We sell electronic toys under our own brand and have them made under contract.
For next year's range we want a voice-controlled dancing toy robot with a human shape, for children of six and up.

1. Volume is 60,000 a year. It sells as a middle-priced toy, so cost counts in every choice, but it must feel solid in the hand.
2. It stands 350 to 440 mm tall and weighs no more than 900 g, battery included.
3. It obeys spoken commands, talks, and records and plays back a voice. Its face lights up. It answers a pat on the head and a hand waved in front, and notices obstacles ahead.
4. On smooth indoor floors it glides at 0.2 m/s or more, turns, and shuffles with steps that can be seen. Legs and arms both move when it dances. Rugs aren't needed.
5. It stays upright on a surface tilted by 5° in any direction, also in mid-step.
6. A child can turn the head 25° each way, raise the arms sideways by 80°, swing them forward and overhead, and bend the elbows by 70°. They stay where they are put, and forcing an arm round must not break the drive.
7. It survives a brief push of 30 N on a foot with the chest held, and a pull of 70 N on an arm at the shoulder.
8. It plays for one hour on a 3.7 V rechargeable cell, and charges from a 5 V USB supply in under four hours.
9. It must pass EN 71, ASTM F963 and EN IEC 62115. The battery is reached only with a tool, and the screws of its door can't get lost.
10. The maker is a toy moulder with a hand assembly line. Moulds should open straight, with sliding sides only where nothing else works. Assembly is by screwdriver; there is no plastic welding.

---

## What the brief asks of the mechanics

At 900 g the robot weighs 8.8 N. Three cases size it: the stride, a child forcing a limb, and the 30 N push on a foot. The rest is packaging and price.

## Walking without walking

| Option | What decides |
|---|---|
| Servo legs that balance | On one foot the weight acts about 43 mm aside: 8.8 × 0.043 = 0.38 N·m at a joint. That takes several strong servos, and it still can't glide. |
| Wheels under stiff legs | Glides and turns, but takes no steps. |
| A driven wheel in each shoe, with linked legs | Two motors glide, turn and shuffle. Chosen. |

When the wheels run against each other, one foot goes forward and the other back. A rocker between the hips keeps the legs opposed. A link from the pelvis to each shin passes 12.2 mm from the hip and 16.1 mm from the knee, so 10° at the hip gives 7.6° back at the knee. A second link gives 2.5° at the ankle. The sum is 10°, so the shoe stays level. Each foot moves about 16 mm either way.

Motors of their own for the arms would add two gear trains, bridges and wiring. Instead, a rod from each hip rocks a toothed sector in the chest. Levers of 9 and 11 mm and 44:18 teeth double the hip's angle, so the arms swing ±20°.

## The drive in the shoe

A 130-size motor lies across each shoe. Spur stages of 10:30, 9:40 and 9:40 give 59:1. The motor's 0.7 mN·m becomes 0.7 × 59 × 0.73 = 30 mN·m, or 2.0 N at a 30 mm wheel.

The stride needs less. The springs' 150 mN·m at the hip (see below), shared by two feet that each move 92 mm per radian, is 0.8 N per wheel. One arm held straight forward adds about 0.4 N. A worm drive at some 35 % efficiency would give only 1.0 N, and a child who pushed the toy would load its locked teeth.

The driver's current limit allows 54 mN·m. That puts 5.4 N on the last pair of gears: 5.4 / (2.7 × 0.5 × 0.3) = 13 MPa. Acetal yields at about 60, and the moist nylon of the axle gear at about 40; tooth fatigue is still to be tested.

A rear roller carries the heel. A front roller hangs just clear of the floor and catches a forward tip.

## Keeping the torso from rocking

The knee link holds the torso upright with a lever of only 12.2 mm, so 1 mm of length is 4.7° of pitch. Its two eyes have 0.1 mm of play each, enough for 0.9° of rocking. A spring behind each knee stops that. Its rate is 4 N/mm and standing stretches it by 2.6 mm, so it pulls with 10 N and keeps the link in tension.

The springs also centre the legs. At full stride one gains 1.8 mm and the other loses it: 2 × 1.8 × 4 × 13.5 × 0.76 = 150 mN·m, against an estimated 80 from the weight. A reflective sensor sees the edge of a vane on the rocker pass when the feet are level.

## A push on the foot

With the thigh on its stop, 30 N at the shoe acts over 131 mm against the link's 16 mm: 245 N in the knee link.

- **Link:** it is cranked round the knee block, so its middle lies about 6 mm off the line of pull. In a section of 7 × 4 mm that makes roughly 55 MPa, which calls for glass-filled nylon.
- **Anchor rod:** it overhangs the pelvis wall by 22 mm. At 5 mm diameter it sees 245 × 22 / 12.3 = 440 MPa; at 3 mm it would see 2,000 MPa and bend.
- **Waist:** it takes up to 30 × 0.24 = 7.2 N·m, at its upper ears; each half has four ears, all screwed. Ribs in chest and pelvis bear on the waist's edges to relieve them.

## Arms that a child can force

The shoulder pinion sits on a friction clutch. Its spring is compressed by 4.7 mm at 6.4 N/mm, so it presses with 30 N. On rubber at a mean radius of 5.2 mm it slips near 30 × 0.7 × 5.2 = 110 mN·m. The whole 58 g arm, taken at its full reach of 121 mm, needs 69. Slipping puts 15 N on the sector's teeth, about 25 MPa.

A collar behind the inner bearing wall takes the 70 N pull at about 0.35 MPa. Bending in that 2 mm wall matters more, and isn't worked out yet. O-rings of 1.5 mm cord, squeezed to 1.2, brake lift and elbow. A rubber pad brakes the neck.

## Sound, sensing and supply

The microphone sits in the head's crest and the 36 mm speaker in the back of the waist, so they face apart. Two infrared emitters and a receiver are to look out of the chest through separate tubes. A copper foil under the crown feels a pat.

The 1,000 mAh cell, 8 mm thick, lies behind a cover in the back. The toy draws 2.1 A at most, through a 3 A plug. USB gives the charger 0.4 A and turns the toy off meanwhile. Two wires run through hip, knee and ankle to each motor, and the head's wires pass through the hollow neck. The arms have none. The four board plugs have 2, 4, 7 and 8 pins, so they can't be swapped.

## Pieces for straight-opening moulds

| Family | Material | Process and what it asks |
|---|---|---|
| Head, torso, limb shells | ABS | Injection moulded halves; 2 mm walls, 1.6 in the arms; 1° of draft |
| Visor, lenses, sensor windows | PC | Injection moulded; flanges trap lenses and windows |
| Hip cranks, leg links | PA6-GF30 | Injection moulded; wider screw pilots in the cranks |
| Sectors, hubs, rods, rollers, some gears | POM | Injection moulded; the hub alone needs slides |
| Spine, rocker, wheels, other gears | PA6 | Injection moulded; the spine's bores are reamed |
| Ears, keys, trims, domes, baffle, other small pieces | ABS | Injection moulded |
| Gearbox halves | ABS | Injection moulded; split through the shafts, which lie in saddles |
| Tyres | TPE | Injection moulded, stretched on |
| Clutch washers, neck pad | NBR | Die cut |
| Wheel axles | C10C steel | Cold headed, knurled (the knurl isn't drawn) |
| Springs | Stainless steel 304 | Coiled |
| Boards | FR4 | Etched and reflowed |

Motors, cell, speaker, microphone, switches, connectors, steel pins, O-rings and 67 screws are bought.

## Assembly and service

1. Lay motor, gears and wheel in each gearbox and screw on the lid.
2. Lay links, pins, rollers and gearbox in the outer leg halves, hook on the spring and close from the inner side.
3. Build arms and head.
4. Press three shafts into the spine, then slide on the legs.
5. Lay this skeleton, the arms and the head in the front torso. Plug in the harness with the rear chest beside it, then close from the back.
6. Fit the cell last, under its own cover.

Each harness has a slack loop, so the back can be opened for repair.

## Check against the brief

| Target | Verdict |
|---|---|
| 350 to 440 mm | Met: 391 mm |
| 900 g | To be tested; estimate 825 g |
| Voice, touch, gestures, obstacles | Microphone, speaker and touch foil provided. The voice controller, face lights and infrared parts aren't in the model yet; they must be chosen and placed on the boards, then all of it is to be tested |
| 0.2 m/s, turning | To be tested; 167 rpm gives 0.26 m/s |
| Visible steps, moving arms | To be tested on the floor; the linkage gives ±16 mm and ±20° |
| 5° tilt | To be tested. The centre of mass, about 170 mm up, shifts 15 mm; the rear roller is 36 mm back, the front one 51 mm ahead, the wheels 46 mm aside. In mid-step the forward foot's rear roller is only 20 mm back but the other's is 52, so the line between them still passes 34 mm from the middle |
| Head 25°, lift 80°, elbow 70° | Met: 30°, 90°, 80° |
| Arms overhead | Met only when first lifted 45° sideways, to clear the head; will the buyer take that? |
| Poses hold, forcing is harmless | To be tested: clutch, rings and pad rest on estimated friction |
| 30 N on a foot | To be tested. Estimate 37 MPa in the waist's ears, where ABS yields at 40: a brief push only, and too close for an estimate. The 1.6 mm ears must be made thicker before release. A push from the side bends a hip crank's 7 mm key: 30 × 0.19 = 5.7 N·m on 7³ / 6 = 57 mm³ is about 100 MPa, where moist glass-filled nylon breaks at about 110. The keys must be made thicker too |
| 70 N on an arm | To be tested |
| One hour | To be tested. With 700 mAh, 0.7 A would last exactly 1 h, but the toy parks at 3.55 V before the cell is empty. So the cell has 1,000 mAh, and must give 0.7 / 1.0 = 70 % of it before parking. That share and the draw both have to be measured, as the 0.7 A is an estimate |
| Charge under 4 h | To be tested; 1.0 / 0.4 = 2.5 h plus the slow end. At 0.3 A it would be 3.3 h plus that end, too near the limit |
| Battery door | Tool: met, two cross-head screws. Each is kept in the cover by a nylon washer, whose 2.1 mm bore is smaller than the 2.6 mm thread; its hold against a pull is to be tested |
| Toy standards | To be tested |
| Straight moulds, screwdriver assembly | Mostly met: the hub needs slides; trims, microphone and neck pad are glued. Does the buyer allow glue on these three? |
| Line time at 60,000 a year, cost | Not costed; open until moulds and parts are priced and a trial build is timed |

I accept some limits. The gearbox clears the floor by 2.7 mm, so a rug's edge stops the toy. There is no encoder, so glides are timed. If the anchor rod's press fit slackens, the outer thighs still keep the rod in both links.

design.py (build123d, millimetres) builds the pieces and their assembly, and ends with product, the parts list, where each made piece names the folder of its shop programs. Its other words: bodies: what moves as one, the first standing still; joins: how the copies of a body hold; joints: a tree, each at 0 in the pose drawn; holds_by: the pair that keeps a setting, or hand, or load; flexible: thin and springy; stops: copies that meet at the end of a range; loops: pins that close a linkage; couples: gears, screws, belts and cables; rolls: how it runs on the floor; springs: their two ends; cables: drawn only; order: each copy with the way it comes from, and how far; show: about six seconds of the product at work; along: threaded on before the wire is fixed; in_place: wound, tied or threaded where it sits; yearly: how many are made in a year; spec: the ratings, loads, sizes and flows of such a product; drives: what moves each axis; tools: tool points with their payload. Part 1 of 4:

FILE: design.py
"""Voice-controlled dancing toy robot: moulded ABS shells, a driven wheel in each shoe, linked legs that swing the arms."""

import cmath
import functools
import math
from itertools import accumulate

from build123d import *


# ---------------------------------------------------------------- mouldings and screws
WALL = 2.0
DRAFT = 1.0
PLAY = 0.2  # running clearance of moulded pivots, on the diameter
LINE_WIDTH, LINE_DEPTH = 0.7, 0.5  # panel lines
PIN_DRAFT, POST_DRAFT = 0.6, 0.9  # of bores and ribs; of bosses and wells
SCREW_D, PILOT_D, PILOT_DEEP, SCREW_HOLE_D = 2.6, 2.05, 18, 2.9  # pan-head tapping screws
WIDE_PILOT_D = 2.25  # in polycarbonate and glass-filled nylon
BOSS_D, WELL_D, TUBE_D, WELL_FLOOR = 5.4, 5.4, 8.0, 2.0
SPIGOT, SPIGOT_PLAY, LEAD_IN = 1.2, 0.1, 0.3  # each screw's tube reaches so far over its boss, and locates the two halves
LIP, LIP_IN, LIP_WIDE, LIP_PLAY = 1.2, 1.03, 0.92, 0.08  # the stepped lip in a seam: height, depth under the skin, width, clearance
PIN_D, PIN_PLAY = 3.0, 0.1  # steel pivot pins, and their clearance in links and gears

# ---------------------------------------------------------------- axes: (y, z) of the legs' pivots, standing with the feet side by side
LEG_X = 43
HIP, KNEE, ANKLE = (0, 206), (-6, 134), (19, 53)
SHOULDER, SHOULDER_TILT = (42, 293), 20  # (x, z) where the swing axis leaves the chest, and its rise
CAP_REACH = 20  # chest to the lift axis
UPPER_ARM = 43  # lift axis to elbow
NECK_Z = 316
HIP_RANGE, NECK_RANGE, LIFT_RANGE, ELBOW_RANGE = 10, 30, 90, 80
SWING_LIFT = 45  # lifted so far, an arm slips all round on its clutch; held closer, it meets the head

STRIDE = 8  # left thigh back, right thigh forward
ARM_POSE = {1: (3, 25, 15), -1: (138, 42, 15)}  # swing on the clutch, lift and elbow of the left and the right arm
HEAD_TURN = 3

# ---------------------------------------------------------------- head: rows (w, x0, x1, z0, z1, n)
FACE_ROWS = [(-6, -43.2, 43.2, 316.1, 384.2, 3.2), (0, -43, 43, 316.3, 384, 3.2), (10, -42.5, 42.5, 316.8, 382.5, 3.3), (18, -41, 41, 318.3, 378.5, 3.6),
             (23.5, -38.5, 38.5, 320.3, 374, 4.4), (26, -36.2, 36.2, 322, 371, 5.1)]
SKULL_ROWS = [(-6, -43.2, 43.2, 316.1, 384.2, 3.2), (0, -43, 43, 316.3, 384, 3.2), (12, -41.8, 41.8, 317.2, 382.5, 3.2), (23, -36.5, 36.5, 321.5, 377.5, 3),
              (30, -27, 27, 329, 370, 2.7), (33, -17, 17, 336, 362, 2.5)]
CREST_TOP, CREST_FALL = 391, 0.125
CREST_FRONT_ROWS = [(-7, -17.3, 17.3, 362, 391.2, 4), (0, -17, 17, 363, CREST_TOP, 4), (12, -16, 16, 367, 389.5, 4), (20, -14, 14, 371, 386, 4.4), (27, -11.5, 11.5, 374, 381.5, 5)]
CREST_BACK_ROWS = [*((w, -17 + w / 25, 17 - w / 25, 362 + w / 8, CREST_TOP - CREST_FALL * w, 4) for w in (-7, 0, 8, 15, 18)), (25, -14.5, 14.5, 365, 383.5, 4), (30.5, -11, 11, 366.5, 375, 4)]
FACE_W, LEDGE_W = 26, 25.2
VISOR_Z, VISOR_SIZE, VISOR_T = 346.5, (67, 44, 6.5), 1.5
FACE_OUTLINE = [(20, 326, 2), (32, 338, 2), (32, 367, 8)]  # half of the baffle and of the face board
EYE, EYE_D, EYE_RING, EYE_GAP = (17.5, 349.5), 23, 3.4, 1.6
MOUTH_Z, MOUTH_R, MOUTH_WIDE, MOUTH_ARC = 342, 9.5, 3.6, 46  # centre of its arc, radius, width, half angle
FACE_SCREWS, FACE_BOARD_W = [(16, 332.5), (-16, 332.5), (0, 361)], 18
EAR_Z, EAR_D, EAR_ROOT, EAR_TIP = 348, 30, 36, 53.5
AERIAL_ROWS = [(360, -45.3, -39.2, 7.5, 3, 3), (366, -45.2, -39.2, 7.5, 3, 3), (370, -45, -39.4, 7.2, 3, 3), (373, -44.9, -41, 6.4, 3, 3), (378, -44.8, -41.8, 4.6, 3, 3), (379, -44.3, -42.4, 3.4, 3, 3)]
BROW = [(12.5, 372.3), (19, 374.8), (24, 379.5)]  # a crease on each side of the crest
MIC, MIC_W = (0, 378), 22.5
HEAD_SCREWS, HEAD_MEET = [(24, 374), (-24, 374), (25, 326), (-25, 326)], 10  # their bosses meet so far in front of the seam
NECK_D, NECK_BORE, NECK_FLANGE_D, NECK_FLANGE_Z = 20, 15, 25, (311.5, 313.5)
NECK_LUG = (3, 16)  # half its width, and its reach
NECK_PAD = (8, 3.2, 3)  # rubber, pressed on the flange
SHELF, SHELF_Z, TIE_W, TIE_BAND = (8, 1.4), 323.4, 7, (2.5, 1)  # under the face board, where the head harness is tied
FOIL_W, FOIL_SIZE = 8, (9, 12, 0.1)

# ---------------------------------------------------------------- torso: rows (z, x0, x1, (back, front), n, n)
CHEST_ROWS = [(240, -40.5, 40.5, (32, 29.5), 2.7, 2.7), (248, -44, 44, (34.5, 32), 2.7, 2.7), (267, -50.5, 50.5, (36, 35.5), 2.7, 2.7), (281, -49.5, 49.5, (36, 36), 2.8, 2.8),
              (298, -44.5, 44.5, (33, 33), 2.9, 2.9), (309, -38.5, 38.5, (27, 27), 3, 3), (314, -33, 33, (22, 22), 3, 3), (NECK_Z, -28, 28, (18, 18), 3, 3)]
WAIST_ROWS = [(216, -32, 32, (28, 23.5), 2.7, 2.7), (226, -34, 34, (29.5, 25.5), 2.7, 2.7), (238, -37, 37, (30.5, 27.8), 2.7, 2.7), (248, -41, 41, (31.8, 29.4), 2.7, 2.7),
              (258, -45, 45, (33, 31.5), 2.7, 2.7), (272, -47, 47, (33.5, 33), 2.7, 2.7)]
PELVIS_ROWS = [(177, -14, 14, (11, 11), 3.5, 3.5), (180, -17.5, 17.5, (17, 17), 4, 4), (190, -21, 21, (24, 24), 4.6, 4.6), (201, -21.5, 21.5, (27, 27.5), 4.8, 4.8),
               (211, -21.55, 21.55, (29.3, 28), 4.8, 4.8), (215.2, -24.5, 24.5, (30.1, 28.2), 4.2, 4.2), (218.5, -32, 32, (31.2, 28.3), 3.2, 3.2), (220.5, -43, 43, (32, 28.4), 2.6, 2.6),
               (224, -48, 48, (32.5, 28.6), 2.5, 2.5), (232, -46, 46, (33, 29.8), 2.5, 2.5), (238, -41.5, 41.5, (33.3, 30.6), 2.7, 2.7), (245, -40, 40, (33.3, 30.8), 2.7, 2.7)]
CHEST_EDGE = {1: [(0, 269, 62), (55, 241.5), (55, 230)], -1: [(0, 259.5, 100), (55, 244), (55, 230)]}  # halves of the arches over the waist, front and back
BELT_EDGE = [(15, 225, 14), (38, 238, 3), (60, 238), (60, 260)]
WAIST_TOP, WAIST_BOTTOM = [(0, 273.5, 62), (38.5, 251), (55, 251), (55, 280)], [(18, 223.4, 6), (27.5, 231.6), (50, 231.6), (50, 205)]
WAIST_RIBS, WAIST_SEATS = (-14, -7, 0, 7, 14), {"chest": (265.5, 29.2), "pelvis": (221, 22)}  # x of the ribs that the waist's edges bear on; their z, and where they begin
BIB, BIB_RISE = [(0, 261.5, 30), (30, 283.5, 30), (35, 307, 2), (24.5, 312.5, 1), (14, 307.5, 12)], 0.7
OVAL = (284, 55, 29)  # z, width, height
PORT_Z, PORT_PITCH, PORT_D, PORT_SEAT, PORT_FLANGE = 281, 14.7, 12, 32.6, 1.2
PORTS = [(k * PORT_PITCH, PORT_Z) for k in (-1, 0, 1)]
ROUND_KEY = [(-4.8, 245.5, 3.5), (5, 245.5, 3.5), (5, 255, 3.5), (-4.8, 255, 1.2)]
THREE_KEY = [(-10.5, 228.6, 2.4), (10.5, 228.6, 2.4), (0, 245.4, 2.2)]
KEY_AT, KEY_SEAT, KEY_TRAVEL, KEY_SLACK = [(0, 250), (0, 234.5)], 23.6, 0.25, 0.4  # the slack keeps the panel from pressing a switch
CHEST_SCREWS, CHEST_MEET = [(27, 307), (-27, 307)], 10
EAR_SCREWS, EAR_T = {"chest": (41.5, 255.5), "pelvis": (33, 226)}, 1.6  # they also clamp the ears of the waist
PELVIS_SCREW = (0, 183)
BOARD_T = 1.6
FRONT_BOARD_W, SLEEVE_T = 17, 1.4
SLEEVE_H = PORT_SEAT - PORT_FLANGE - FRONT_BOARD_W
SLEEVE_SCREWS, BELLY_SCREWS = [(25.5, PORT_Z), (-25.5, PORT_Z)], [(13, 247), (-13, 247)]
FRONT_BOARD = [(9, 229, 1), (17.5, 241, 1), (17.5, 272, 1), (30, 272, 1), (30, 290, 1)]  # half its outline
MAIN_BOARD_W, MAIN_BOARD = 21.6, [(38, 266, 1), (38, 280, 1), (30, 300, 1)]
MAIN_SCREWS = [(19.5, 296), (-19.5, 296), (19.5, 272), (-19.5, 272)]
PLUGS = {"motors": (4.5, 269.6, 4, 0), "speaker": (-7, 269.6, 2, 0), "head": (-12.8, 288.5, 8, 90), "front": (12.8, 289, 7, 90)}  # x, z, pins, angle; no two are alike
CELL_PLUG, CELL_PADS, PIGTAIL_HOLE = (1, 303.2), [(24.3, 296), (28.2, 296)], (16.4, 301.4)  # in a bay over the cell, on two leads from the back of the board
STRIDE_SENSOR, VANE = (0, 232.4), (-7, 0, 29, 1.2)  # on the back of the front board; the rocker's vane: left and right edge, reach, thickness
STRIDE_SENSOR_H, VANE_GAP = 1.7, 1.5  # the sensor's height, and from its top to the vane
FACE_PADS, FRONT_PADS = {"harness": (0, 329), "microphone": (-8, 364), "touch": (8, 364)}, (0, 264)  # where wires are soldered
CELL_Z, POCKET_FLOOR, PACK_W, COVER_T = 284, 29, 40, 1.6
POCKET = [(21.75, 268.25, 1), (21.75, 299.75, 1), (15.6, 305.4, 1)]  # half of it
COVER, PACK_RIM = [(24, 266.5, 3), (24, 278, 3), (31.5, 284, 3), (31.5, 293, 3), (16, 307.4, 3)], 1.8  # half of it
COVER_SCREWS, CUP_DEEP, CUP_FLOOR = [(26.5, 288.5), (-26.5, 288.5)], 2.2, 1.9  # captive, their heads sunk
SWITCH_AT, USB_AT, CHARGE_LIGHT, SERVICE_W = (-33.5, 274), (34.2, 274), (-30.2, 274), 28.4
SPEAKER_AT, SPEAKER_W, CLAMP_SCREWS, CLAMP_PILOT_DEEP = (0, 243.5), 25, [(23.5, 243.5), (-23.5, 243.5)], 6

# ---------------------------------------------------------------- left leg about its own middle plane: rows (z, y0, y1, (inner, outer), n, n)
THIGH_ROWS = [(140, -30.5, 16, (22, 22), 4.8, 4), (160, -30, 19.5, (21.8, 20), 4.4, 3.6), (180, -28, 22, (21, 17.5), 3.8, 3.3), (198, -23.5, 21.5, (19.8, 13.5), 3.3, 3.1),
              (209, -18, 17.5, (17.5, 9.5), 2.9, 2.9), (215.5, -11, 11, (12, 5.5), 2.6, 2.6), (218, -5.5, 5.5, (7, 3.2), 2.4, 2.4)]
SHIN_ROWS = [(52, -20, 30.5, (20.5, 26), 4, 3.8), (58, -21, 32, (21, 27.5), 4, 3.8), (75, -24, 31.5, (21.5, 26.5), 4.2, 3.4), (100, -28.5, 27, (22, 24.5), 4.6, 3.4),
             (122, -32, 19, (21.8, 22), 4.8, 3.8), (129, -32, 16.5, (21.5, 21.5), 4.8, 4)]
HEEL_ROWS = [(5.2, -42, 45.5, (23.5, 29), 4.5, 4.5), (9.5, -44, 48, (25.5, 31), 4.5, 4.5), (22, -44, 47.5, (25.5, 31), 4.5, 4.5), (33, -42, 44.5, (24.8, 29.5), 4.5, 4.2),
             (39, -38, 40, (21, 25), 4.5, 4)]
TOE_ROWS = [(4.7, -60.5, 2, (26, 34.5), 3.2, 2.4), (10, -64, 6, (29, 38.5), 3.2, 2.4), (15, -63.5, 6, (29, 38.5), 3.2, 2.4), (27, -59.5, 2, (27, 34.5), 3.2, 2.4), (30.5, -56, -1, (24.5, 31), 3.2, 2.4)]
VAMP_ROWS = [(22, -55.5, 9, (24, 28), 3.4, 3), (30, -54.8, 8, (23.6, 27.5), 3.4, 3), (42, -51, 5, (21.5, 24), 3.4, 3), (45.5, -49.3, 3.5, (20, 22), 3.4, 3), (47, -47, 1, (17.5, 19.5), 3.4, 3)]
KNEE_DISC_D, KNEE_DISC_W = 23, 22.7
TONGUE_W, TONGUE_Y, TONGUE_END = 12.5, (-28, 12), 124.5  # the knee block: half its width, its front and back, its lower edge
ANKLE_DISC_D, ANKLE_DISC_W = 25, (27, 30.5)
DISH, DISC_BORE = 0.8, (12, 3)  # the outer discs are dished, the inner ones counterbored round their screws
INSTEP, INSTEP_W = [(-23, 50.4, 1), (-12, 50.4), (-12, 72), (-23, 72)], 10
LUG, LUG_W = [(-9.5, 30), (28.5, 30), (28.5, 63, 9.5), (-9.5, 63, 4)], 8.5  # on the shoe, inside the shin
DOME_Y, DOME_D, DOME_Z = -35.5, 20.5, (41, 47, 54)  # foot of its skirt, rim, top
DOME_LEDGE = DOME_Z[1] - DOME_Z[0] - WALL - 0.4  # its flange, under the shoe's wall
TRIM_AT, TRIM_LEAN = (18, 180), 12.5  # (x, z) of the trim's seat
TRIM = [(-8, 28, 3), (8, 28, 3), (10.5, 6, 20), (8, -16.5, 3), (-4, -16.5, 2), (-15.5, -9, 4), (-15.5, -2, 4), (-10, 6, 6)]  # (y, up the seat)
TRIM_TABS, TRIM_KNOB = [(0, 18), (0, -6)], (-10, -5.5)
THIGH_SCREWS = [(12, 182), (6, 152)]
SHIN_SCREWS = [KNEE, ANKLE, (-15.2, 64), (17, 96)]
SHOE_SCREWS = [(-53.5, 23.5), (37, 24)]
SHOE_DIMPLE, HEEL_LINE = (-4, 17.5), [(21, 10), (21, 38)]  # a blind well on the inner side, and the line round the heel
THIGH_MEET, SHIN_MEET, SHOE_MEET = 4, 9.2, 11.8  # the bosses meet so far outside the middle plane

# ---------------------------------------------------------------- left arm: the cap about the lift axis, the forearm about the elbow
ARM_WALL = 1.6
CAP_ROOT, CAP_R, CAP_TOP = 19.8, 17, 19.5
CAP_LEVELS = [(-4, -0.1), (11, 0.2), (13.2, 1), (17.6, 4.4), (19, 6.6)]  # (w, how far the outline has drawn in)
CAP_PLATE, CAP_PLATE_W = [(-11.5, -8.5, 6), (9.5, -8.5, 7), (9.5, 12, 3), (-11.5, 12, 1.5)], 19.9
KNUCKLE_R, KNUCKLE_W = 11.5, 9
SLEEVE_ROWS = [(-44, -14, 14, (13, 13), 3.2, 3.2), (-30, -14.5, 14.5, (13.4, 13.4), 3.3, 3.3), (-20.5, -14.5, 14.5, (13.4, 13.4), 3.4, 3.4), (-17.6, -13, 13, (12.6, 12.6), 3.6, 3.6)]
FOREARM_ROWS = [(-78, -9, 9, (11, 11.5), 2.6, 2.6), (-74, -13.5, 13.5, (13, 15.5), 2.8, 2.8), (-64, -17, 17, (16, 19), 3, 3), (-50, -18.5, 18.5, (17, 19.5), 3.1, 3.1), (-35, -17, 17, (15.5, 17), 3.2, 3.2),
                (-20, -14.5, 14.5, (13.5, 14), 3.2, 3.2), (-10, -13.8, 14, (13, 13), 3.2, 3.2), (11, -13.4, 13.8, (12.6, 12.6), 3.2, 3.2)]
ELBOW_DISC_D, ELBOW_DISC_W, ELBOW_TONGUE_D, ELBOW_TONGUE_W = 19.5, 13.6, 23, 5.5
ELBOW_BACK, ELBOW_FRONT = 28, 144  # the upper arm's two stop faces, as angles from +y
CUFF = [(-30, -47.3), (0, -54), (6.4, -64), (7, -90), (-30, -90)]  # (x, z) of what the forearm leaves open for the fist
SEAM_Z = -20
UPPER_ARM_SCREWS, FOREARM_SCREWS = [(0, -10), (-6.5, -25.5)], [(0, 0), (9, -26.5), (6, -47)]
FIST_X, WRIST_Z = 6, -41.4  # its open back, under the guard; the ribs that hold it
HAND_ROWS = [(-75, -9, 9, 16, 4, 4), (-72, -11.8, 11.8, 19.5, 4, 4), (-61, -12.4, 12.4, 20, 4, 4), (-53, -12.6, 13, 18.3, 4, 4), (-39.5, -12.6, 13, 17, 4, 4)]
THUMB_ROWS = [(-68, -13.6, -8, 21.5, 2.5, 2.5), (-65.5, -14.6, -6, 25, 2.5, 2.5), (-59, -14.9, -4.8, 27.5, 2.5, 2.5), (-55, -14.4, -5.2, 25.5, 2.5, 2.5)]
FINGER_PITCH, FINGER_TIPS = 6.5, (-76.3, -77.8, -77.3, -75.8)
FINGER_JOINT, THUMB_JOINT = -67, -62  # heights of the creases
RING_BORE, RING_CORD, RING_GAP = 8, 1.5, 1.2  # O-rings that brake lift and elbow

# ---------------------------------------------------------------- linkage, all of it
KNEE_LINK, ANKLE_LINK = ((-14, 194), (-25, 114)), ((1, 129), (-3, 57))  # (y, z) of their eyes; the first eye hangs on the pelvis
LINK_T, LINK_EYE_D, LINK_PIN_L = 4, 7, 12
ANCHOR_D, ANCHOR_EYE_D, ANCHOR_HUB = 5, 9.5, (8.2, 7)  # the knee link's upper eye, and its hub's diameter and length
HIP_SHAFT_D, HIP_SHAFT_L, ANCHOR_L, SECTOR_SHAFT_L, SPINE_PRESS = 4, 32, 100, 80, 0.05
HIP_JOURNAL_D, HIP_KEY, HIP_KEY_L, HIP_PAD_X = 9.5, 7, 13, 21.8
CRANK_X, CRANK_ARM, CRANK_FORK = (15.5, 18.3), 9, 14
STUD_D, ROD_X, ROD_EYE_D = 5.4, (12.5, 15.3), 8.4
LEG_WIRES = (2, 191.5)  # where they cross the hip
ROCKER_ARM, ROCKER_BALL_D, ROCKER_T, ROCKER_TIP = 16.9, 5, 4, 18.5
VANE_FACE = FRONT_BOARD_W - BOARD_T - STRIDE_SENSOR_H - VANE_GAP - CRANK_FORK  # from the rocker's middle plane
VANE_FOOT, VANE_ROOT = 4.6, (-0.5, 6.5, 3, 5)  # it begins clear of the screw's head; the rib that ties it to the rocker: place and size
SPRING_PINS, HOOK = ((7.5, 120), (7.5, 102)), 2.3  # behind the knee, in thigh and shin; how far a spring's hooks reach past them
# wire, outside, coils, free length: 4 N/mm and 10 N standing. Each spring keeps its knee link in tension, so the links' play is never crossed;
# at the end of a stride the pair pulls back with 150 mN m at the hip, where the weight drags with 80
CENTRING_SPRING = (0.8, 4.8, 14, 20)
ARM_MODULE, SECTOR_TEETH, PINION_TEETH = 0.8, 44, 18
SECTOR_Z, SECTOR_X, SECTOR_END, SECTOR_ARM = 263.5, (29.1, 31.6), 38.2, 11
HUB_D, HUB_FLANGE, HUB_FLANGE_T, HUB_STUD_D, HUB_STUD_END = 19, 23, 2.4, 5.6, -29  # places along the swing axis count from the chest's face
HUB_COLLAR_D, HUB_COLLAR = 25, (-7.45, -9.5)  # behind the inner bearing: it takes a pull on the arm
HUB_TOP = CAP_REACH - CAP_ROOT + WALL + 0.2 + HUB_FLANGE_T
SHOULDER_RIB, CLUTCH_D, CLUTCH_T = (-7.2, -5.2), 14, 1.5  # the inner bearing; the chest's wall is the outer one
PINION_AT, PINION_FLANGE_D = (-11, -12.6, -15, -17.2), 17.5  # clutch face, back of the flange, pitch circle, end
CLUTCH_SPRING = (1.0, 8, 4, 16.5)  # wire, outside, coils, free length: 30 N, so the clutch slips near 110 mN m

# ---------------------------------------------------------------- gearbox about the wheel's axle, all of it
WHEEL_AT, WHEEL_D, WHEEL_W, RIM_D, AXLE_D, AXLE_X, AXLE_LEAD = (3, -22), 30, 16, 26, 2.5, (-11, 23.3), 0.3
TYRE_STRETCH, TYRE_GAP = 0.9, 1.2
TYRE_ROOM = math.sqrt(WHEEL_D ** 2 + RIM_D ** 2 - (RIM_D - TYRE_STRETCH) ** 2) / 2 + TYRE_GAP  # radius of the housing: the tyre grows to 30.8 on its rim
GEAR_MODULE, GEAR_BACKLASH, GEAR_SHIFT, WHEEL_TIP = 0.5, 0.12, 0.4, 0.96  # the backlash comes off the wheels, whose tips are shortened to clear the pinions' roots
STAGES = [(10, 30), (9, 40), (9, 40)]  # from the motor to the wheel: 59 to 1
SECOND_Y, FIRST_Y, MOTOR_Y = accumulate(GEAR_MODULE * sum(stage) / 2 for stage in STAGES[::-1])
GEAR_PIN_D, GEAR_PIN_L = 1.5, 14
BOX_WALL, BOX_X, BOX_Y, BOX_DEEP, BOX_LEDGE = 1.5, 24.3, (-18.2, 47.5), 12.3, 7.4
BOX_RIBS, GEAR_X = (8.3, 10.9, 21.7), (11.2, 13.6, 14.6, 17, 18.2, 21.4)
BOX_SCREWS, BOX_WIRES = [(-16.5, -8), (16.5, 41.8)], (-19.8, MOTOR_Y)
ROLLER_D, ROLLER_W, ROLLER_PIN_D, ROLLER_PIN_L = 16, 30, 2, 40
ROLLERS = [(36, 8), (-51, 8.4)]  # the front one stands just clear of the floor and catches a forward tip

# ---------------------------------------------------------------- bought parts
DC_MOTOR_D, DC_MOTOR_FLATS, DC_MOTOR_BODY, DC_MOTOR_CAP, DC_MOTOR_TABS = 20.1, 15.1, 25, 5, 3  # size 130
DC_MOTOR_SHAFT, DC_MOTOR_SHAFT_L, DC_MOTOR_BOSS, DC_MOTOR_BOSS_H, DC_MOTOR_TAB_X = 2, 9, 6.1, 1.6, 6.6
CELL_SIZE, CELL_TAPE = (41.5, 30, 8), 0.5  # size 803040, on foam tape
PLUG_PITCH, PLUG_H = 2, 7  # JST PH
CELL_PLUG_SIZE, CELL_PLUG_PITCH = (24, 4, 7.2), 2.5  # JST RCY, mated
CAPTIVE_L, CAPTIVE_WAIST, RETAINER = 10, (1.8, 5), (5, 2.1, 0.5)  # the cover's screws: length, diameter and length of the waist; their retaining washers: outside, bore, thickness
USB_SIZE = (2.8, 7.5, 6.5)  # USB Micro-B, upright
HEAD_D, HEAD_H, WASHER_HEAD_D = 4.9, 2.15, 8  # screw heads
WIRE_D, THIN_WIRE_D, PAD_PITCH = 1.0, 0.8, 2.7
SWITCH_HOLES = (0.9, 1.5)  # in the board, for its pins and its legs

TACT_SWITCH_W = 6  # body, both ways
TACT_SWITCH_H = 4.3  # height of the button's top over the board
TACT_SWITCH_HB = 3.5  # height of the body over the board
TACT_SWITCH_BUTTON = 3.5  # button diameter
TACT_SWITCH_RIM = 4.3  # height of the button's round part; below H if a square head for a cap stands on it
TACT_SWITCH_SQ = 0.0  # side of the square head, 0 if none
TACT_SWITCH_PX = 8  # terminals apart along x, middle of hole or pad
TACT_SWITCH_PY = 4.5  # terminals apart along y
TACT_SWITCH_LEG = 0.7  # terminal width
TACT_SWITCH_PIN = 0  # terminal length below the board's top, 0 for surface mount
TACT_SWITCH_SPAN = 9  # width over the terminals

SLIDE_SWITCH_L = 8.6  # body length along the travel
SLIDE_SWITCH_W = 4.4  # body width
SLIDE_SWITCH_H = 4.5  # body height, along the lever
SLIDE_SWITCH_TURN = 0  # 0: lever up from the board, 90: lever level with the board
SLIDE_SWITCH_MID = 2.25  # height of the body's middle above the board
SLIDE_SWITCH_LEVER = 4  # how far the lever stands out
SLIDE_SWITCH_LEVER_X = 2  # lever size along the travel
SLIDE_SWITCH_LEVER_Y = 1.5  # lever size across
SLIDE_SWITCH_TRAVEL = 2  # travel from one position to the next
SLIDE_SWITCH_WAYS = 2  # positions
SLIDE_SWITCH_PINS = [[-2, 0], [0, 0], [2, 0]]  # pins' places on the board, x and y
SLIDE_SWITCH_PEGS = [-4.1, 4.1]  # x of the frame's solder legs, if it has them
SLIDE_SWITCH_PIN = 0.6  # pin width

SPEAKER_D = 36  # outside diameter
SPEAKER_H = 5.5  # depth over all
SPEAKER_RIM = 2.4  # width of the gasket on the rim
SPEAKER_RIM_H = 0.7  # gasket thickness
SPEAKER_TRAY = 3  # basket depth, rim to floor
SPEAKER_FLOOR = 29  # diameter of the basket's floor
SPEAKER_CUP = 16  # magnet cup diameter
SPEAKER_VENT = 3  # vents in the floor

ELECTRET_MIC_D = 6  # diameter of the can
ELECTRET_MIC_H = 2.7  # height of the can, without terminals and cloth (0.2)
ELECTRET_MIC_FELT = 4.4  # diameter of the dust cloth
ELECTRET_MIC_PORT = 0.8  # sound hole under the cloth
ELECTRET_MIC_PITCH = 2.2  # between the terminals
ELECTRET_MIC_PAD = 1.3  # solder pad
ELECTRET_MIC_PAD_T = 0.2  # how far the solder stands out behind
ELECTRET_MIC_PIN_D = 0.4  # pin diameter (a capsule without pins: within the solder)
ELECTRET_MIC_PIN_L = 0.2  # how far the pins stand out behind (without pins: the solder's height)


# ================================================================ modelling helpers
def tan(degrees):
    return math.tan(math.radians(degrees))


def turn(degrees):
    return cmath.rect(1, math.radians(degrees))


def angle(way):
    return math.degrees(cmath.phase(way))


def pair(spot):
    return spot.real, spot.imag


def both(points):
    """Points (u, v, ...) and their mirror images in u."""
    return [(side * p[0], *p[1:]) for p in points for side in (1, -1)]


def symmetric(points):
    """A closed outline from its half at positive u."""
    return [*points, *((-p[0], *p[1:]) for p in points[::-1] if p[0])]


def rect(u0, u1, v0, v1, r=0.0):
    return [(u0, v0, r), (u1, v0, r), (u1, v1, r), (u0, v1, r)]


def pad(u, v, wide, high, r=0.0):
    return rect(u - wide / 2, u + wide / 2, v - high / 2, v + high / 2, r)


def turned(points, degrees, about):
    return [(*pair(complex(*about) + complex(*p[:2]) * turn(degrees)), *p[2:]) for p in points]


def stations(rows, inward, inset, step):
    """Evenly spaced rows on smooth curves through the given ones, moved in by inset. inward: the sign that shrinks each size."""
    sizes = range(1, len(inward) + 1)
    gap = lambda a, b: math.hypot(b[0] - a[0], max(abs(b[i] - a[i]) for i in sizes))
    spans = [gap(a, b) for a, b in zip(rows, rows[1:])]
    rates = [[(q - p) / h for p, q in zip(a, b)] for a, b, h in zip(rows, rows[1:], spans)]
    slopes = [rates[0], *([2 * p * q / (p + q) if p * q > 0 else 0 for p, q in zip(a, b)] for a, b in zip(rates, rates[1:])), rates[-1]]
    fine = [[(1 + 2 * t) * (1 - t) ** 2 * a + t * (1 - t) ** 2 * h * p + t * t * (3 - 2 * t) * b + t * t * (t - 1) * h * q
             for a, b, p, q in zip(rows[k], rows[k + 1], slopes[k], slopes[k + 1])]
            for k, h in enumerate(spans) for t in (j / math.ceil(4 * h) for j in range(math.ceil(4 * h)))] + [list(rows[-1])]
    if inset:
        def moved(at):
            near = [(r, math.sqrt(inset ** 2 - (r[0] - at) ** 2)) for r in fine if abs(r[0] - at) < abs(inset)]
            way = math.copysign(1, inset)
            return [at, *(way * s * max(way * s * r[i] + reach for r, reach in near) for i, s in zip(sizes, inward)),
                    *min(fine, key=lambda r: abs(r[0] - at))[len(inward) + 1:]]
        first, last = rows[0][0] + inset * (1 if inset > 0 else 0.5), rows[-1][0] - inset * (1 if inset > 0 else 0.5)
        fine = [moved(first + (last - first) * (1 - math.cos(math.pi * k / 160)) / 2) for k in range(161)]
    run = [0, *accumulate(gap(a, b) for a, b in zip(fine, fine[1:]))]
    count, out = min(max(round(run[-1] / step), 5), 30), []
    for j in range(count + 1):
        s = run[-1] * j / count
        k = max(i for i in range(len(run) - 1) if run[i] <= s + 1e-9)
        out.append([a + (b - a) * (s - run[k]) / (run[k + 1] - run[k]) for a, b in zip(fine[k], fine[k + 1])])
    return out


def fullness(n):
    """Length of a quarter curve's handles: n = 2 gives an ellipse, n = 5 a square with round corners."""
    return (0.5 ** (1 / n) - 0.5) / 0.375


class Side:
    """One side of a parting plane: u and v lie in the plane, w rises along the pull of the mould."""

    def __init__(self, plane, sign):
        self.plane, self.sign, self.pull = plane, sign, plane.z_dir * sign

    def at(self, u, v, w=0.0):
        return self.plane.origin + self.plane.x_dir * u + self.plane.y_dir * v + self.pull * w

    def outline(self, points, w, inset=0.0):
        """A polygon (u, v, corner radius) at height w, moved in by inset."""
        spots = [complex(*p[:2]) for p in points]
        hand = math.copysign(1, sum((a.conjugate() * b).imag for a, b in zip(spots, spots[1:] + spots[:1])))
        corners = []
        for k, p in enumerate(spots):
            a, b = p - spots[k - 1], spots[(k + 1) % len(spots)] - p
            a, b = a / abs(a), b / abs(b)
            bend = cmath.phase(b / a)
            tip = p + 1j * hand * (a + b) / abs(a + b) * inset / math.cos(bend / 2)
            r = points[k][2] if len(points[k]) > 2 else 0
            r = max(r - inset * hand * math.copysign(1, bend), 0.1) if r else 0
            leg = r * math.tan(abs(bend) / 2)
            corners.append([self.at(*pair(q), w) for q in (tip - a * leg, tip + (b - a) / abs(b - a) * r * (1 / math.cos(bend / 2) - 1), tip + b * leg)])
        edges = []
        for (a, m, b), after in zip(corners, corners[1:] + corners[:1]):
            if (a - b).length > 1e-6:
                edges.append(Edge.make_three_point_arc(a, m, b))
            edges.append(Edge.make_line(b, after[0]))
        return Wire(edges)

    def prism(self, points, w0, w1, draft=DRAFT, inset=0.0):
        """A drafted extrusion: the outline holds at w0 and shrinks toward w1 (it grows, with a negative draft)."""
        if not draft:
            return Solid.extrude(Face(self.outline(points, w0, inset)), self.pull * (w1 - w0))
        return self.stack(points, [(w0, inset), (w1, inset + tan(draft) * abs(w1 - w0))])

    def stack(self, points, levels):
        """One outline at several heights (w, inset), joined by straight faces."""
        return Solid.make_loft([self.outline(points, w, inset) for w, inset in levels], ruled=True)

    def post(self, spot, d, w0, w1, draft=PIN_DRAFT):
        """A round post: d holds at w0."""
        base = Plane(self.at(*spot[:2], w0), self.plane.x_dir * 0.6 + self.plane.y_dir * 0.8, self.pull * math.copysign(1, w1 - w0))
        if not draft:
            return Solid.make_cylinder(d / 2, abs(w1 - w0), base)
        return Solid.make_cone(d / 2, d / 2 - tan(draft) * abs(w1 - w0), abs(w1 - w0), base)

    def barrel(self, a, b, d):
        """A cylinder from a to b whose axis lies in the parting plane."""
        way = self.at(*b) - self.at(*a)
        return Solid.make_cylinder(d / 2, way.length, Plane(self.at(*a), -self.pull, way))

    def band(self, points, wide=LINE_WIDTH, w0=-3.0, w1=60.0, aside=0.0, short=0.0):
        """A narrow wall along a smooth curve through the points, to cut a panel line with; it may lie aside to the left, and stop short of both ends."""
        spots = [complex(*p) for p in points]
        if len(spots) == 2:
            side = 0.5j * wide * (spots[1] - spots[0]) / abs(spots[1] - spots[0])
            return self.prism([pair(p) for p in (spots[0] - side, spots[1] - side, spots[1] + side, spots[0] + side)], w0, w1, -PIN_DRAFT)
        curve = Edge.make_spline([self.at(*p, w0) for p in points])
        count, start = 3 * len(points), short / curve.length
        steps = [start + (1 - 2 * start) * k / count for k in range(count + 1)]
        rails = [[curve @ t + self.plane.z_dir.cross(curve % t) * (aside + side * wide / 2) for t in steps] for side in (1, -1)]
        ends = [Edge.make_line(rails[0][k], rails[1][k]) for k in (0, -1)]
        return Solid.extrude(Face(Wire([*map(Edge.make_spline, rails), *ends])), self.pull * (w1 - w0))

    def lips(self, runs):
        """Lips that stand past the parting, along runs of the skin's outline that go anticlockwise."""
        return [self.band(run, LIP_WIDE, -LIP, 0.5, LIP_IN + LIP_WIDE / 2, 0.5) for run in runs]

    def rebates(self, runs):
        """The steps in the other half that take them."""
        return [self.band(run, WALL - 0.5, -0.5, LIP + 0.15, LIP_IN - LIP_PLAY + (WALL - 0.5) / 2) for run in runs]

    def limb(self, rows, inset=0.0, step=6.0, sunk=0.0):
        """Half of a sculpted body along v, through rows (v, u0, u1, height, n at u0, n at u1); it reaches a little past the parting."""
        rows, wires, low = stations(rows, (1, -1, -1), inset, step), [], -1.0 - sunk - 0.5 * abs(inset) - 0.1 * (inset > 0)
        for j, (v, u0, u1, high, n0, n1) in enumerate(rows):
            a, b = rows[max(j - 1, 0)], rows[min(j + 1, len(rows) - 1)]
            lean = tan(DRAFT) * min(math.hypot(1, max(abs(b[1] - a[1]), abs(b[2] - a[2])) / (b[0] - a[0])), 3)
            flanks = []
            for u, k, way in ((u0, fullness(n0), 1), (u1, fullness(n1), -1)):
                top = low + k * (high - low)
                shoulder = u + way * lean * top
                flanks.append([(u + way * lean * low, low), (shoulder, top), (shoulder + (1 - k) * ((u0 + u1) / 2 - shoulder), high)])
            slant = tan(DRAFT) * (1 - 2 * j / (len(rows) - 1))  # draft on the two end faces
            poles = [self.at(u, v + slant * w, w) for u, w in flanks[0] + flanks[1][::-1]]
            wires.append(Wire([Edge.make_bspline(poles, [0, 0, 0, 0, 1, 1, 2, 2, 2, 2], 3), Edge.make_line(poles[-1], poles[0])]))
        return Solid.make_loft(wires)

    def cup(self, rows, inset=0.0, step=4.0):
        """A sculpted body along the pull, through rows (w, u0, u1, v0, v1, n)."""
        wires = []
        for w, u0, u1, v0, v1, n in stations(rows, (1, -1, 1, -1), inset, step):
            u, v, a, b, k = (u0 + u1) / 2, (v0 + v1) / 2, (u1 - u0) / 2, (v1 - v0) / 2, fullness(n)
            arch = [(1, 0), (1, k), (k, 1), (-k, 1), (-1, k), (-1, 0)]
            wires.append(Wire([Edge.make_bspline([self.at(u + s * a * p, v + s * b * q, w) for p, q in arch], [0, 0, 0, 0, 1, 1, 2, 2, 2, 2], 3) for s in (1, -1)]))
        return Solid.make_loft(wires)

    def below(self, w=0.0):
        """All that lies under the height w."""
        return self.prism(rect(-500, 500, -500, 500), w, w - 200, 0)

    def boss(self, spot, meet=0.0, top=45.0, d=PILOT_D):
        """A boss that a tapping screw cuts into, from the height meet up."""
        return self.post(spot, BOSS_D, meet, top, -POST_DRAFT).cut(self.pilot(spot, meet, d=d))

    def pilot(self, spot, meet=0.0, deep=PILOT_DEEP, d=PILOT_D):
        """The hole that a tapping screw cuts into."""
        return self.post(spot, d, meet - 0.01, meet + deep)

    def socket(self, spot, d, meet, end, top=45.0, ribs=()):
        """A boss that takes the end of a steel pin, which stops on a shoulder at the height end."""
        boss = union(self.post(spot, d + 2.8, meet, top, -POST_DRAFT), *ribs)
        return boss.cut(self.post(spot, d + 0.05, end + 0.1, meet - 1, -PIN_DRAFT), self.lead_in(spot, d + 0.05, meet, 1, 0.45), self.post(spot, max(d - 0.7, 1.7), meet, top + 1))

    def lead_in(self, spot, d, w, into, deep=LEAD_IN):
        """The chamfer of a bore that opens at the height w and runs up (into = 1) or down (-1) from there."""
        return self.post(spot, d, w + into * deep, w - into * 0.1, -45)

    def pivot(self, spot, meet=0.0):
        """A boss that a joint turns on: as thick as a screw's tube, but for the end that enters that tube."""
        return self.post(spot, TUBE_D, meet + SPIGOT + 0.1, 45, -POST_DRAFT).fuse(self.post(spot, BOSS_D, meet, meet + SPIGOT + 1, -POST_DRAFT))

    def cross(self, spot, wide, w0):
        """Four short ribs round a post, as its thrust shoulder."""
        return [self.rib(pad(*spot, wide, 1.2), w0), self.rib(pad(*spot, 1.2, wide), w0)]

    def seat(self, spot, w):
        """Where a screw lies whose head bears at the height w."""
        return Location(Plane(self.at(*spot[:2], w), self.plane.x_dir, self.pull))

    def tube(self, spot, meet=0.0, top=45.0, spigot=SPIGOT):
        """The boss round a screw's well; its end reaches past the height meet, over the boss that it is screwed to."""
        return self.post(spot, TUBE_D, meet - spigot, top, -POST_DRAFT)

    def stubs(self, spots, reach):
        """The ends of tubes that reach past the parting into the other half."""
        return [self.tube(spot, -reach, 1.0) for spot in spots]

    def well(self, spot, meet=0.0, spigot=SPIGOT):
        """The well that sinks a screw's head, its hole, and the counterbore that takes the boss."""
        d = BOSS_D + SPIGOT_PLAY
        mouth = [self.post(spot, d, meet, meet - spigot - 0.05, -POST_DRAFT), self.lead_in(spot, d, meet - spigot, 1)] if spigot else []
        return self.post(spot, WELL_D, meet + WELL_FLOOR, 60, -POST_DRAFT).fuse(self.post(spot, SCREW_HOLE_D, meet - 0.01, meet + WELL_FLOOR + 1, 0), *mouth)

    def rib(self, points, w0=0.0, top=45.0):
        return self.prism(points, w0, top, -PIN_DRAFT)


FRONT, BACK = Side(Plane.XZ, 1), Side(Plane.XZ, -1)  # u = x, v = z
OUTER, INNER = Side(Plane.YZ, 1), Side(Plane.YZ, -1)  # u = y, v = z; for the left limbs
UP, DOWN = Side(Plane.XY, 1), Side(Plane.XY, -1)  # u = x, v = y


def union(first, *others):
    return first.fuse(*others) if others else first


def common(a, b):
    return Compound(list(a.intersect(b).solids()))


def within(form, features):
    """Bosses and ribs, trimmed where they run into the wall."""
    return common(union(*features), form)


def lines(form, bands):
    """Panel lines: what the bands take from the skin down to the form."""
    return union(*bands).cut(form)


def ring_profile(profile):
    """A solid turned about Z from points (r, z, corner radius)."""
    return Solid.revolve(Face(FRONT.outline(profile, 0)), 360, Axis.Z)


def slot(a, b, wide):
    """The outline of a slot whose round ends have their centres at a and b."""
    a, b = complex(*a), complex(*b)
    way = (b - a) / abs(b - a) * wide / 2
    return [(*pair(p), wide / 2 - 0.02) for p in (a - way - 1j * way, b + way - 1j * way, b + way + 1j * way, a - way + 1j * way)]


def wedge(about, start, end, reach=40):
    """The outline of the sector about a pivot, anticlockwise from one angle to another."""
    return [about, *(pair(complex(*about) + reach * turn(start + (end - start) * k / 4)) for k in range(5))]


def gear_edges(module, teeth, shift, backlash, z, phase=0.0, only=None, pressure=20.0, tip=1.0, root=1.25):
    """Involute teeth about Z at the height z, one on the angle phase. only: the numbers of the teeth that a sector keeps."""
    pitch = module * teeth / 2
    base, top, low = pitch * math.cos(math.radians(pressure)), pitch + module * (tip + shift), pitch + module * (shift - root)
    involute = lambda r: math.degrees(math.sqrt(max(r * r / base ** 2 - 1, 0)) - math.acos(min(base / r, 1)))
    half = lambda r: math.degrees((module * (math.pi / 2 + 2 * shift * tan(pressure)) - backlash) / (2 * pitch)) + involute(pitch) - involute(r)
    start = max(base, low + 0.2 * module)
    spot = lambda r, a: Vector(*pair(r * turn(a)), z)
    edges, numbers = [], list(only or range(teeth))
    for k in numbers:
        a = phase + 360 * k / teeth
        up, down = ([spot(r, a + way * half(max(r, start))) for r in (low, start, (start + top) / 2, top)] for way in (-1, 1))
        edges += [Edge.make_line(*up[:2]), Edge.make_three_point_arc(*up[1:]), Edge.make_line(up[3], down[3]), Edge.make_three_point_arc(*down[:0:-1]), Edge.make_line(down[1], down[0])]
        if not only or k != numbers[-1]:
            edges.append(Edge.make_line(down[0], spot(low, a + 360 / teeth - half(start))))
    return edges


def spur(teeth, shift, z0, z1, phase=0.0):
    backlash, tip = (0, 1) if shift > 0 else (GEAR_BACKLASH, WHEEL_TIP)
    return Solid.extrude(Face(Wire(gear_edges(GEAR_MODULE, teeth, shift, backlash, z0, phase, tip=tip))), (0, 0, z1 - z0))


def rows_of(side, rows):
    """Rows that give two heights (inner or back, outer or front), for one side."""
    return [(*r[:3], r[3][side.sign > 0], *r[4:]) for r in rows]


def flanks(rows, first=None, second=None):
    """Runs of a sculpted body's seam, each between two heights: down its u0 edge and up its u1 edge."""
    fine = stations(rows_of(OUTER, rows), (1, -1, -1), 0, 1)
    return [[(r[edge], r[0]) for r in fine[::way] if ends[0] <= r[0] <= ends[1]] for edge, way, ends in ((1, -1, first), (2, 1, second)) if ends]


def step_seam(side, runs):
    """In the part that is being built: the front or outer half takes the rebates, the other one the lips."""
    if side.sign > 0:
        add(side.rebates(runs), mode=Mode.SUBTRACT)
    else:
        add(side.lips(runs))


# ================================================================ the skin: each link's outer body, or that body moved in by inset
@functools.cache
def crest_form(side, inset=0.0):
    return side.cup(CREST_FRONT_ROWS if side is FRONT else CREST_BACK_ROWS, inset)


@functools.cache
def head_form(side, inset=0.0):
    return side.cup(FACE_ROWS if side is FRONT else SKULL_ROWS, inset).fuse(crest_form(side, inset))


def on_shoulder(points):
    """Points (along, across) the left swing axis as (x, z), and those of the right."""
    left = turned(points, SHOULDER_TILT, SHOULDER)
    return [left, [(-p[0], *p[1:]) for p in left]]


@functools.cache
def chest_loft(side, inset=0.0):
    return side.limb(rows_of(side, CHEST_ROWS), inset, 5)


@functools.cache
def chest_form(side, inset=0.0):
    form = chest_loft(side, inset).cut(*(side.prism(p, -5, 40, -PIN_DRAFT, -inset) for p in on_shoulder(rect(0, 30, -34, 34))))  # flats under the caps
    if side is BACK:  # the pack that holds the cell
        return form.fuse(side.prism(symmetric(COVER), 20 + inset, PACK_W - inset, DRAFT, inset - PACK_RIM - 0.3))
    return form


@functools.cache
def waist_form(side, inset=0.0):
    return side.limb(rows_of(side, WAIST_ROWS), inset)


@functools.cache
def pelvis_form(side, inset=0.0):
    return side.limb(rows_of(side, PELVIS_ROWS), inset, 3.2)


@functools.cache
def thigh_form(side, inset=0.0):
    (y0, y1), z = TONGUE_Y, KNEE[1]
    block = [(y0, z - 15, 10), (y1, z - 15, 12), (y1, z + 16, 3), (y0, z + 16, 3)]
    room = side.post(KNEE, KNEE_DISC_D + 2 + 2 * inset, TONGUE_W - inset, 30, -DRAFT)
    return side.limb(rows_of(side, THIGH_ROWS), inset, 5).fuse(side.prism(block, -0.8 - inset, TONGUE_W - inset, DRAFT, inset)).cut(room)


def disc(side, spot, d, high, inset):
    """A joint's barrel with a rounded rim."""
    r, top, edge = d / 2 - inset, high - inset, max(2 - inset, 0.4)
    return ring_profile([(0, -0.7 - inset), (r + tan(DRAFT) * high, -0.7 - inset), (r, top, edge), (0, top)]).moved(Location(Plane(side.at(*spot), -side.plane.y_dir, side.pull)))


@functools.cache
def shin_loft(side, inset=0.0):
    return side.limb(rows_of(side, SHIN_ROWS), inset)


@functools.cache
def shin_form(side, inset=0.0):
    discs, (bore, deep) = [(KNEE, KNEE_DISC_D, KNEE_DISC_W), (ANKLE, ANKLE_DISC_D, ANKLE_DISC_W[side.sign > 0])], DISC_BORE
    form = shin_loft(side, inset).fuse(*(disc(side, *sizes, inset) for sizes in discs), side.prism(INSTEP, -0.6 - inset, INSTEP_W - inset, DRAFT, inset))
    return form if side is OUTER else form.cut(*(side.post(spot, bore + 1.6 * inset, high - deep - inset, 40, -DRAFT) for spot, _, high in discs))


@functools.cache
def shoe_form(side, inset=0.0):
    tiers = [side.limb(rows_of(side, rows), inset, 3, sunk) for rows, sunk in ((HEEL_ROWS, 0), (TOE_ROWS, 0.2), (VAMP_ROWS, 0.4))]
    return union(*tiers, side.prism(LUG, -0.6 - inset, LUG_W - inset, DRAFT, inset))


@functools.cache
def cap_form(side, inset=0.0):
    outline = [(-40, -CAP_R), (CAP_R, -CAP_R, CAP_R - 0.1), (CAP_R, CAP_TOP + 1, 12.5), (-40, CAP_TOP - 2.5)]
    spots = [complex(e, w) for w, e in CAP_LEVELS]
    ways = [(b - a) / abs(b - a) for a, b in zip(spots, spots[1:])] + [1]
    levels = [p - 1j * inset * (a + b) / abs(a + b) / math.cos(cmath.phase(b / a) / 2) for p, a, b in zip(spots, ways[:1] + ways, ways)]
    return side.stack(outline, [(p.imag - inset * (p is levels[0]), p.real) for p in levels]).cut(side.prism(rect(-60, -CAP_ROOT, -40, 40), -8, 30, -PIN_DRAFT, 0.08 - inset))


@functools.cache
def upper_arm_form(side, inset=0.0):
    r, elbow = KNUCKLE_R - inset, (0, -UPPER_ARM)
    barrel = FRONT.prism([(-r, -24), (r, -24), (r, r, r - 0.01), (-r, r, r - 0.01)], -12, 12, 0)
    knuckle = common(barrel, side.prism(pad(0, 0, 2 * KNUCKLE_W, 60), -0.6 - inset, 20, DRAFT, inset))
    sleeve = side.limb(rows_of(side, SLEEVE_ROWS), inset, 3).cut(side.prism(wedge(elbow, ELBOW_FRONT, 360 + ELBOW_BACK), -5, 20, -PIN_DRAFT, 0.05 - inset))
    room = side.post(elbow, ELBOW_DISC_D + 1.2 + 2 * inset, ELBOW_TONGUE_W - inset, 20, -DRAFT)
    return sleeve.fuse(knuckle, side.post(elbow, ELBOW_TONGUE_D - 2 * inset, -0.8 - inset, ELBOW_TONGUE_W - inset, DRAFT)).cut(room)


@functools.cache
def forearm_loft(side, inset=0.0):
    return side.limb(rows_of(side, FOREARM_ROWS), inset, 4.5)


@functools.cache
def forearm_form(side, inset=0.0):
    open_end = side.prism(wedge((0, 0), ELBOW_BACK, ELBOW_FRONT + ELBOW_RANGE), -5, 25, -PIN_DRAFT, 0.02 - inset)
    return forearm_loft(side, inset).cut(open_end).fuse(disc(side, (0, 0), ELBOW_DISC_D, ELBOW_DISC_W, inset))


PALM = Side(Plane.YZ.offset(FIST_X), -1)


@functools.cache
def fist_form(inset=0.0):
    return PALM.limb(HAND_ROWS, inset, 3).fuse(PALM.limb(THUMB_ROWS, inset, 2.5, 0.2))


@functools.cache
def box_form(side, inset=0.0):
    """A gearbox half: the tray with its belly and two ledges, or the lid with its hump over the wheel."""
    y0, y1 = BOX_Y
    if side is DOWN:
        profile = [(y0 - 1, 4), (y0 - 1, -BOX_LEDGE), (y0 + 4.4, -BOX_LEDGE), (y0 + 6.5, -BOX_DEEP, 2), (y1 - 7, -BOX_DEEP, 2), (y1 - 3.6, -BOX_LEDGE), (y1 + 1, -BOX_LEDGE), (y1 + 1, 4)]
        profile = [(y + math.copysign(9, y) * (y < y0 or y > y1), *rest) for y, *rest in profile]
        return common(side.prism(rect(-BOX_X, BOX_X, y0, y1, 3), -1 - inset, 20, DRAFT, inset), OUTER.prism(profile, -30, 30, 0, inset))
    lid = side.stack(rect(-BOX_X, BOX_X, y0, y1, 3.5), [(-1 - inset, inset), (BOX_DEEP - 1.6 - 0.4 * inset, inset + 0.2), (BOX_DEEP - inset, 1.8 + 0.4 * inset)])
    hump = common(side.barrel((-15, 0), (15, 0), 2 * (TYRE_ROOM + BOX_WALL - inset)), side.prism(rect(-BOX_RIBS[0] - BOX_WALL - 0.3, BOX_RIBS[1], -30, 30), 2, 25, PIN_DRAFT, inset))
    return lid.fuse(hump)


# ================================================================ head
def roofed(side, a, b, d):
    """A round flange from a to b, with draft on its two faces."""
    a, b = complex(*a), complex(*b)
    across = 1j * (b - a) / abs(b - a) * d
    faces = side.prism([pair(p) for p in (a - across, b - across, b + across, a + across)], -0.5, d, PIN_DRAFT)
    return common(side.barrel(pair(a - (b - a) / 4), pair(b + (b - a) / 4), d), faces)

def head_notches(side):
    ears = [side.barrel((s * (EAR_ROOT + 0.5), EAR_Z), (s * 48, EAR_Z), EAR_D + 0.4) for s in (1, -1)]
    return [*ears, side.barrel((0, NECK_FLANGE_Z[0] - 2), (0, NECK_Z + 6), NECK_BORE)]


def head_seams():
    """Runs of the seam between neck, ears and crest."""
    _, _, x, z0, z1, n = FACE_ROWS[1]
    k = fullness(n)
    quarter = Edge.make_bezier((1, 0), (1, k), (k, 1), (0, 1))
    spots = [quarter.position_at(t / 100) for t in range(35, 75, 6)]
    return [[(s * x * p.X, (z0 + z1 + up * (z1 - z0) * p.Y) / 2) for p in spots[::s * up]] for s in (1, -1) for up in (1, -1)]


def head_half(side, outside=()):
    """What the two head shells share: skin, hollow neck and ear seats."""
    with BuildPart() as shell:
        add(head_form(side))
        add([side.barrel((0, NECK_FLANGE_Z[0] + 1), (0, NECK_Z + 3), NECK_D), roofed(side, (0, NECK_FLANGE_Z[0]), (0, NECK_FLANGE_Z[1]), NECK_FLANGE_D), *outside])
        add(head_form(side, WALL), mode=Mode.SUBTRACT)
        add(side.below(), mode=Mode.SUBTRACT)
        add(head_notches(side), mode=Mode.SUBTRACT)
        step_seam(side, head_seams())
    return shell.part


def make_head_front():
    pocket = FRONT.post(MIC, ELECTRET_MIC_D + 2.5, MIC_W - 3.2, 30, -POST_DRAFT)
    shelf = FRONT.rib(pad(0, SHELF_Z, *SHELF), TIE_W - 0.5)
    with BuildPart() as shell:
        add(head_half(FRONT, [FRONT.limb(AERIAL_ROWS, step=1.5)]))
        add(within(head_form(FRONT, WALL / 2), [*(FRONT.boss(p, HEAD_MEET) for p in HEAD_SCREWS), pocket, shelf]))
        add(FRONT.prism(pad(0, VISOR_Z, *VISOR_SIZE), LEDGE_W, 30, -DRAFT, -0.15), mode=Mode.SUBTRACT)  # the visor's seat
        add(FRONT.prism(symmetric(FACE_OUTLINE), FACE_W - WALL - 0.3, 30, -DRAFT, 1.4), mode=Mode.SUBTRACT)
        add([FRONT.post(MIC, ELECTRET_MIC_D + 0.1, MIC_W, MIC_W - 4, 0), FRONT.post(MIC, ELECTRET_MIC_FELT + 0.3, MIC_W - 1, MIC_W + 2, 0)], mode=Mode.SUBTRACT)
        add(FRONT.prism(pad(*MIC, 4.4, 1.6, 0.7), MIC_W + 1, 30, -DRAFT), mode=Mode.SUBTRACT)  # sound slot
        add(lines(crest_form(FRONT, LINE_DEPTH), [FRONT.band([(-7, z), (7, z)], 0.6, 8) for z in (383, 385.2, 387.2)]), mode=Mode.SUBTRACT)
        add(lines(head_form(FRONT, LINE_DEPTH), [FRONT.band([(s * x, z) for x, z in BROW], w0=9) for s in (1, -1)]), mode=Mode.SUBTRACT)
    return shell.part


def make_head_back():
    wide, reach = NECK_LUG
    lug = BACK.prism(rect(-wide - 0.05, wide + 0.05, NECK_FLANGE_Z[0] + 0.2, NECK_FLANGE_Z[1] - 0.2), NECK_D / 2, reach, PIN_DRAFT)  # stops the neck
    backing = [BACK.rib(pad(x, EAR_Z, 1.4, 20)) for x in (EAR_ROOT - 1.1, 1.1 - EAR_ROOT)]  # holds the ears out
    with BuildPart() as shell:
        add(head_half(BACK, [lug]))
        add(within(head_form(BACK, WALL / 2), [*(BACK.tube(p, -HEAD_MEET) for p in HEAD_SCREWS), *backing]))
        add(BACK.stubs(HEAD_SCREWS, HEAD_MEET))
        add([BACK.well(p, -HEAD_MEET) for p in HEAD_SCREWS], mode=Mode.SUBTRACT)
    return shell.part


def make_ear():
    r, high = EAR_D / 2, EAR_TIP - EAR_ROOT
    with BuildPart() as ear:
        add(ring_profile([(r - 1.7, 0), (r + 1.5, 0), (r + 1.5, 1.4), (r + 0.1, 1.4), (r - 0.1, 11, 1.6), (r - 2.7, 11.3), (r - 3, 13.2), (r - 4.8, high - 1.2, 4), (0, high),
                          (0, high - 1.8), (r - 6, high - 2.9, 2.5), (r - 4.6, 9.5), (r - 1.9, 9.3)]))
    return ear.part


def eye_arc(grow, w0, w1):
    """The upper half ring of an eye about its centre, grown all round."""
    r = EYE_D / 2
    ring = UP.post((0, 0), 2 * (r + grow), w0, w1, 0).cut(UP.post((0, 0), 2 * (r - EYE_RING - grow), w0 - 1, w1 + 1, 0))
    return common(ring, UP.prism(rect(-20, 20, EYE_GAP / 2 - min(grow, 0.6), 20), w0 - 1, w1 + 1, 0))


def mouth_arc(grow, w0, w1):
    """The smile about the centre of its arc, grown all round."""
    with BuildSketch(Plane.XY.offset(w0)) as smile:
        SlotArc(Edge.make_three_point_arc(*(pair(MOUTH_R * turn(a - 90)) for a in (-MOUTH_ARC, 0, MOUTH_ARC))), MOUTH_WIDE + 2 * grow)
    return Solid.extrude(smile.sketch.face(), (0, 0, w1 - w0))


EYE_PLACES = [Pos(x, z) * Rot(0, 0, a) for a in (0, 180) for x, z in both([EYE])]
LENS_FLANGE = LEDGE_W - FACE_W + WALL


def face_windows(grow, w0, w1):
    """The five lit shapes in the plane of the face."""
    return [Plane.XZ * place * eye_arc(grow, w0, w1) for place in EYE_PLACES] + [Plane.XZ * Pos(0, MOUTH_Z) * mouth_arc(grow, w0, w1)]


def make_visor():
    with BuildPart() as visor:
        add(FRONT.stack(pad(0, VISOR_Z, *VISOR_SIZE), [(LEDGE_W, 0), (LEDGE_W + VISOR_T - 0.5, 0.03), (LEDGE_W + VISOR_T, 0.6)]))
        add([FRONT.boss(p, FACE_BOARD_W + 0.05, LEDGE_W, WIDE_PILOT_D) for p in FACE_SCREWS])
        add(face_windows(0.08, LEDGE_W - 1, LEDGE_W + 3), mode=Mode.SUBTRACT)
    return visor.part


def make_eye_lens():
    with BuildPart() as lens:
        add(eye_arc(0, 0, VISOR_T))
        add(eye_arc(0.8, -LENS_FLANGE, 0))
    return lens.part


def make_mouth_lens():
    with BuildPart() as lens:
        add(mouth_arc(0, 0, VISOR_T))
        add(mouth_arc(0.8, -LENS_FLANGE, 0))
    return lens.part


def make_baffle():
    """Holds the lenses in and keeps the light of each from its neighbours."""
    front, outline = FACE_W - WALL, symmetric(FACE_OUTLINE)
    fences = [pad(0, EYE[1], 62, 1.2), pad(0, 347.5, 1.2, 18), pad(0, 338.6, 22, 1.2), *(pad(x, 333, 1.2, 12.4) for x in (10.6, -10.6))]
    with BuildPart() as baffle:
        add(FRONT.prism(outline, front, FACE_BOARD_W))
        add(FRONT.prism(outline, front - 1.4, FACE_BOARD_W - 1, -DRAFT, 1.4), mode=Mode.SUBTRACT)
        add([FRONT.prism(fence, front - 1, FACE_BOARD_W, PIN_DRAFT) for fence in fences])
        add(face_windows(-0.1, front - 1.45, front + 1), mode=Mode.SUBTRACT)
        add([FRONT.post(p, BOSS_D + 0.4, front - 1.45, front + 1, 0) for p in FACE_SCREWS], mode=Mode.SUBTRACT)
    return baffle.part


def bare_board(outline, holes):
    with BuildPart() as board:
        with BuildSketch():
            add(Face(UP.outline(outline, 0)))
            with Locations(*holes):
                Circle(SCREW_HOLE_D / 2, mode=Mode.SUBTRACT)
        extrude(amount=BOARD_T)
    return board.part


def about(z, points):
    """Points (x, z, ...) of the robot as points of a board whose origin lies at the height z."""
    return [(p[0], p[1] - z, *p[2:]) for p in points]


def make_face_board():
    return bare_board(about(VISOR_Z, symmetric(FACE_OUTLINE)), about(VISOR_Z, FACE_SCREWS))
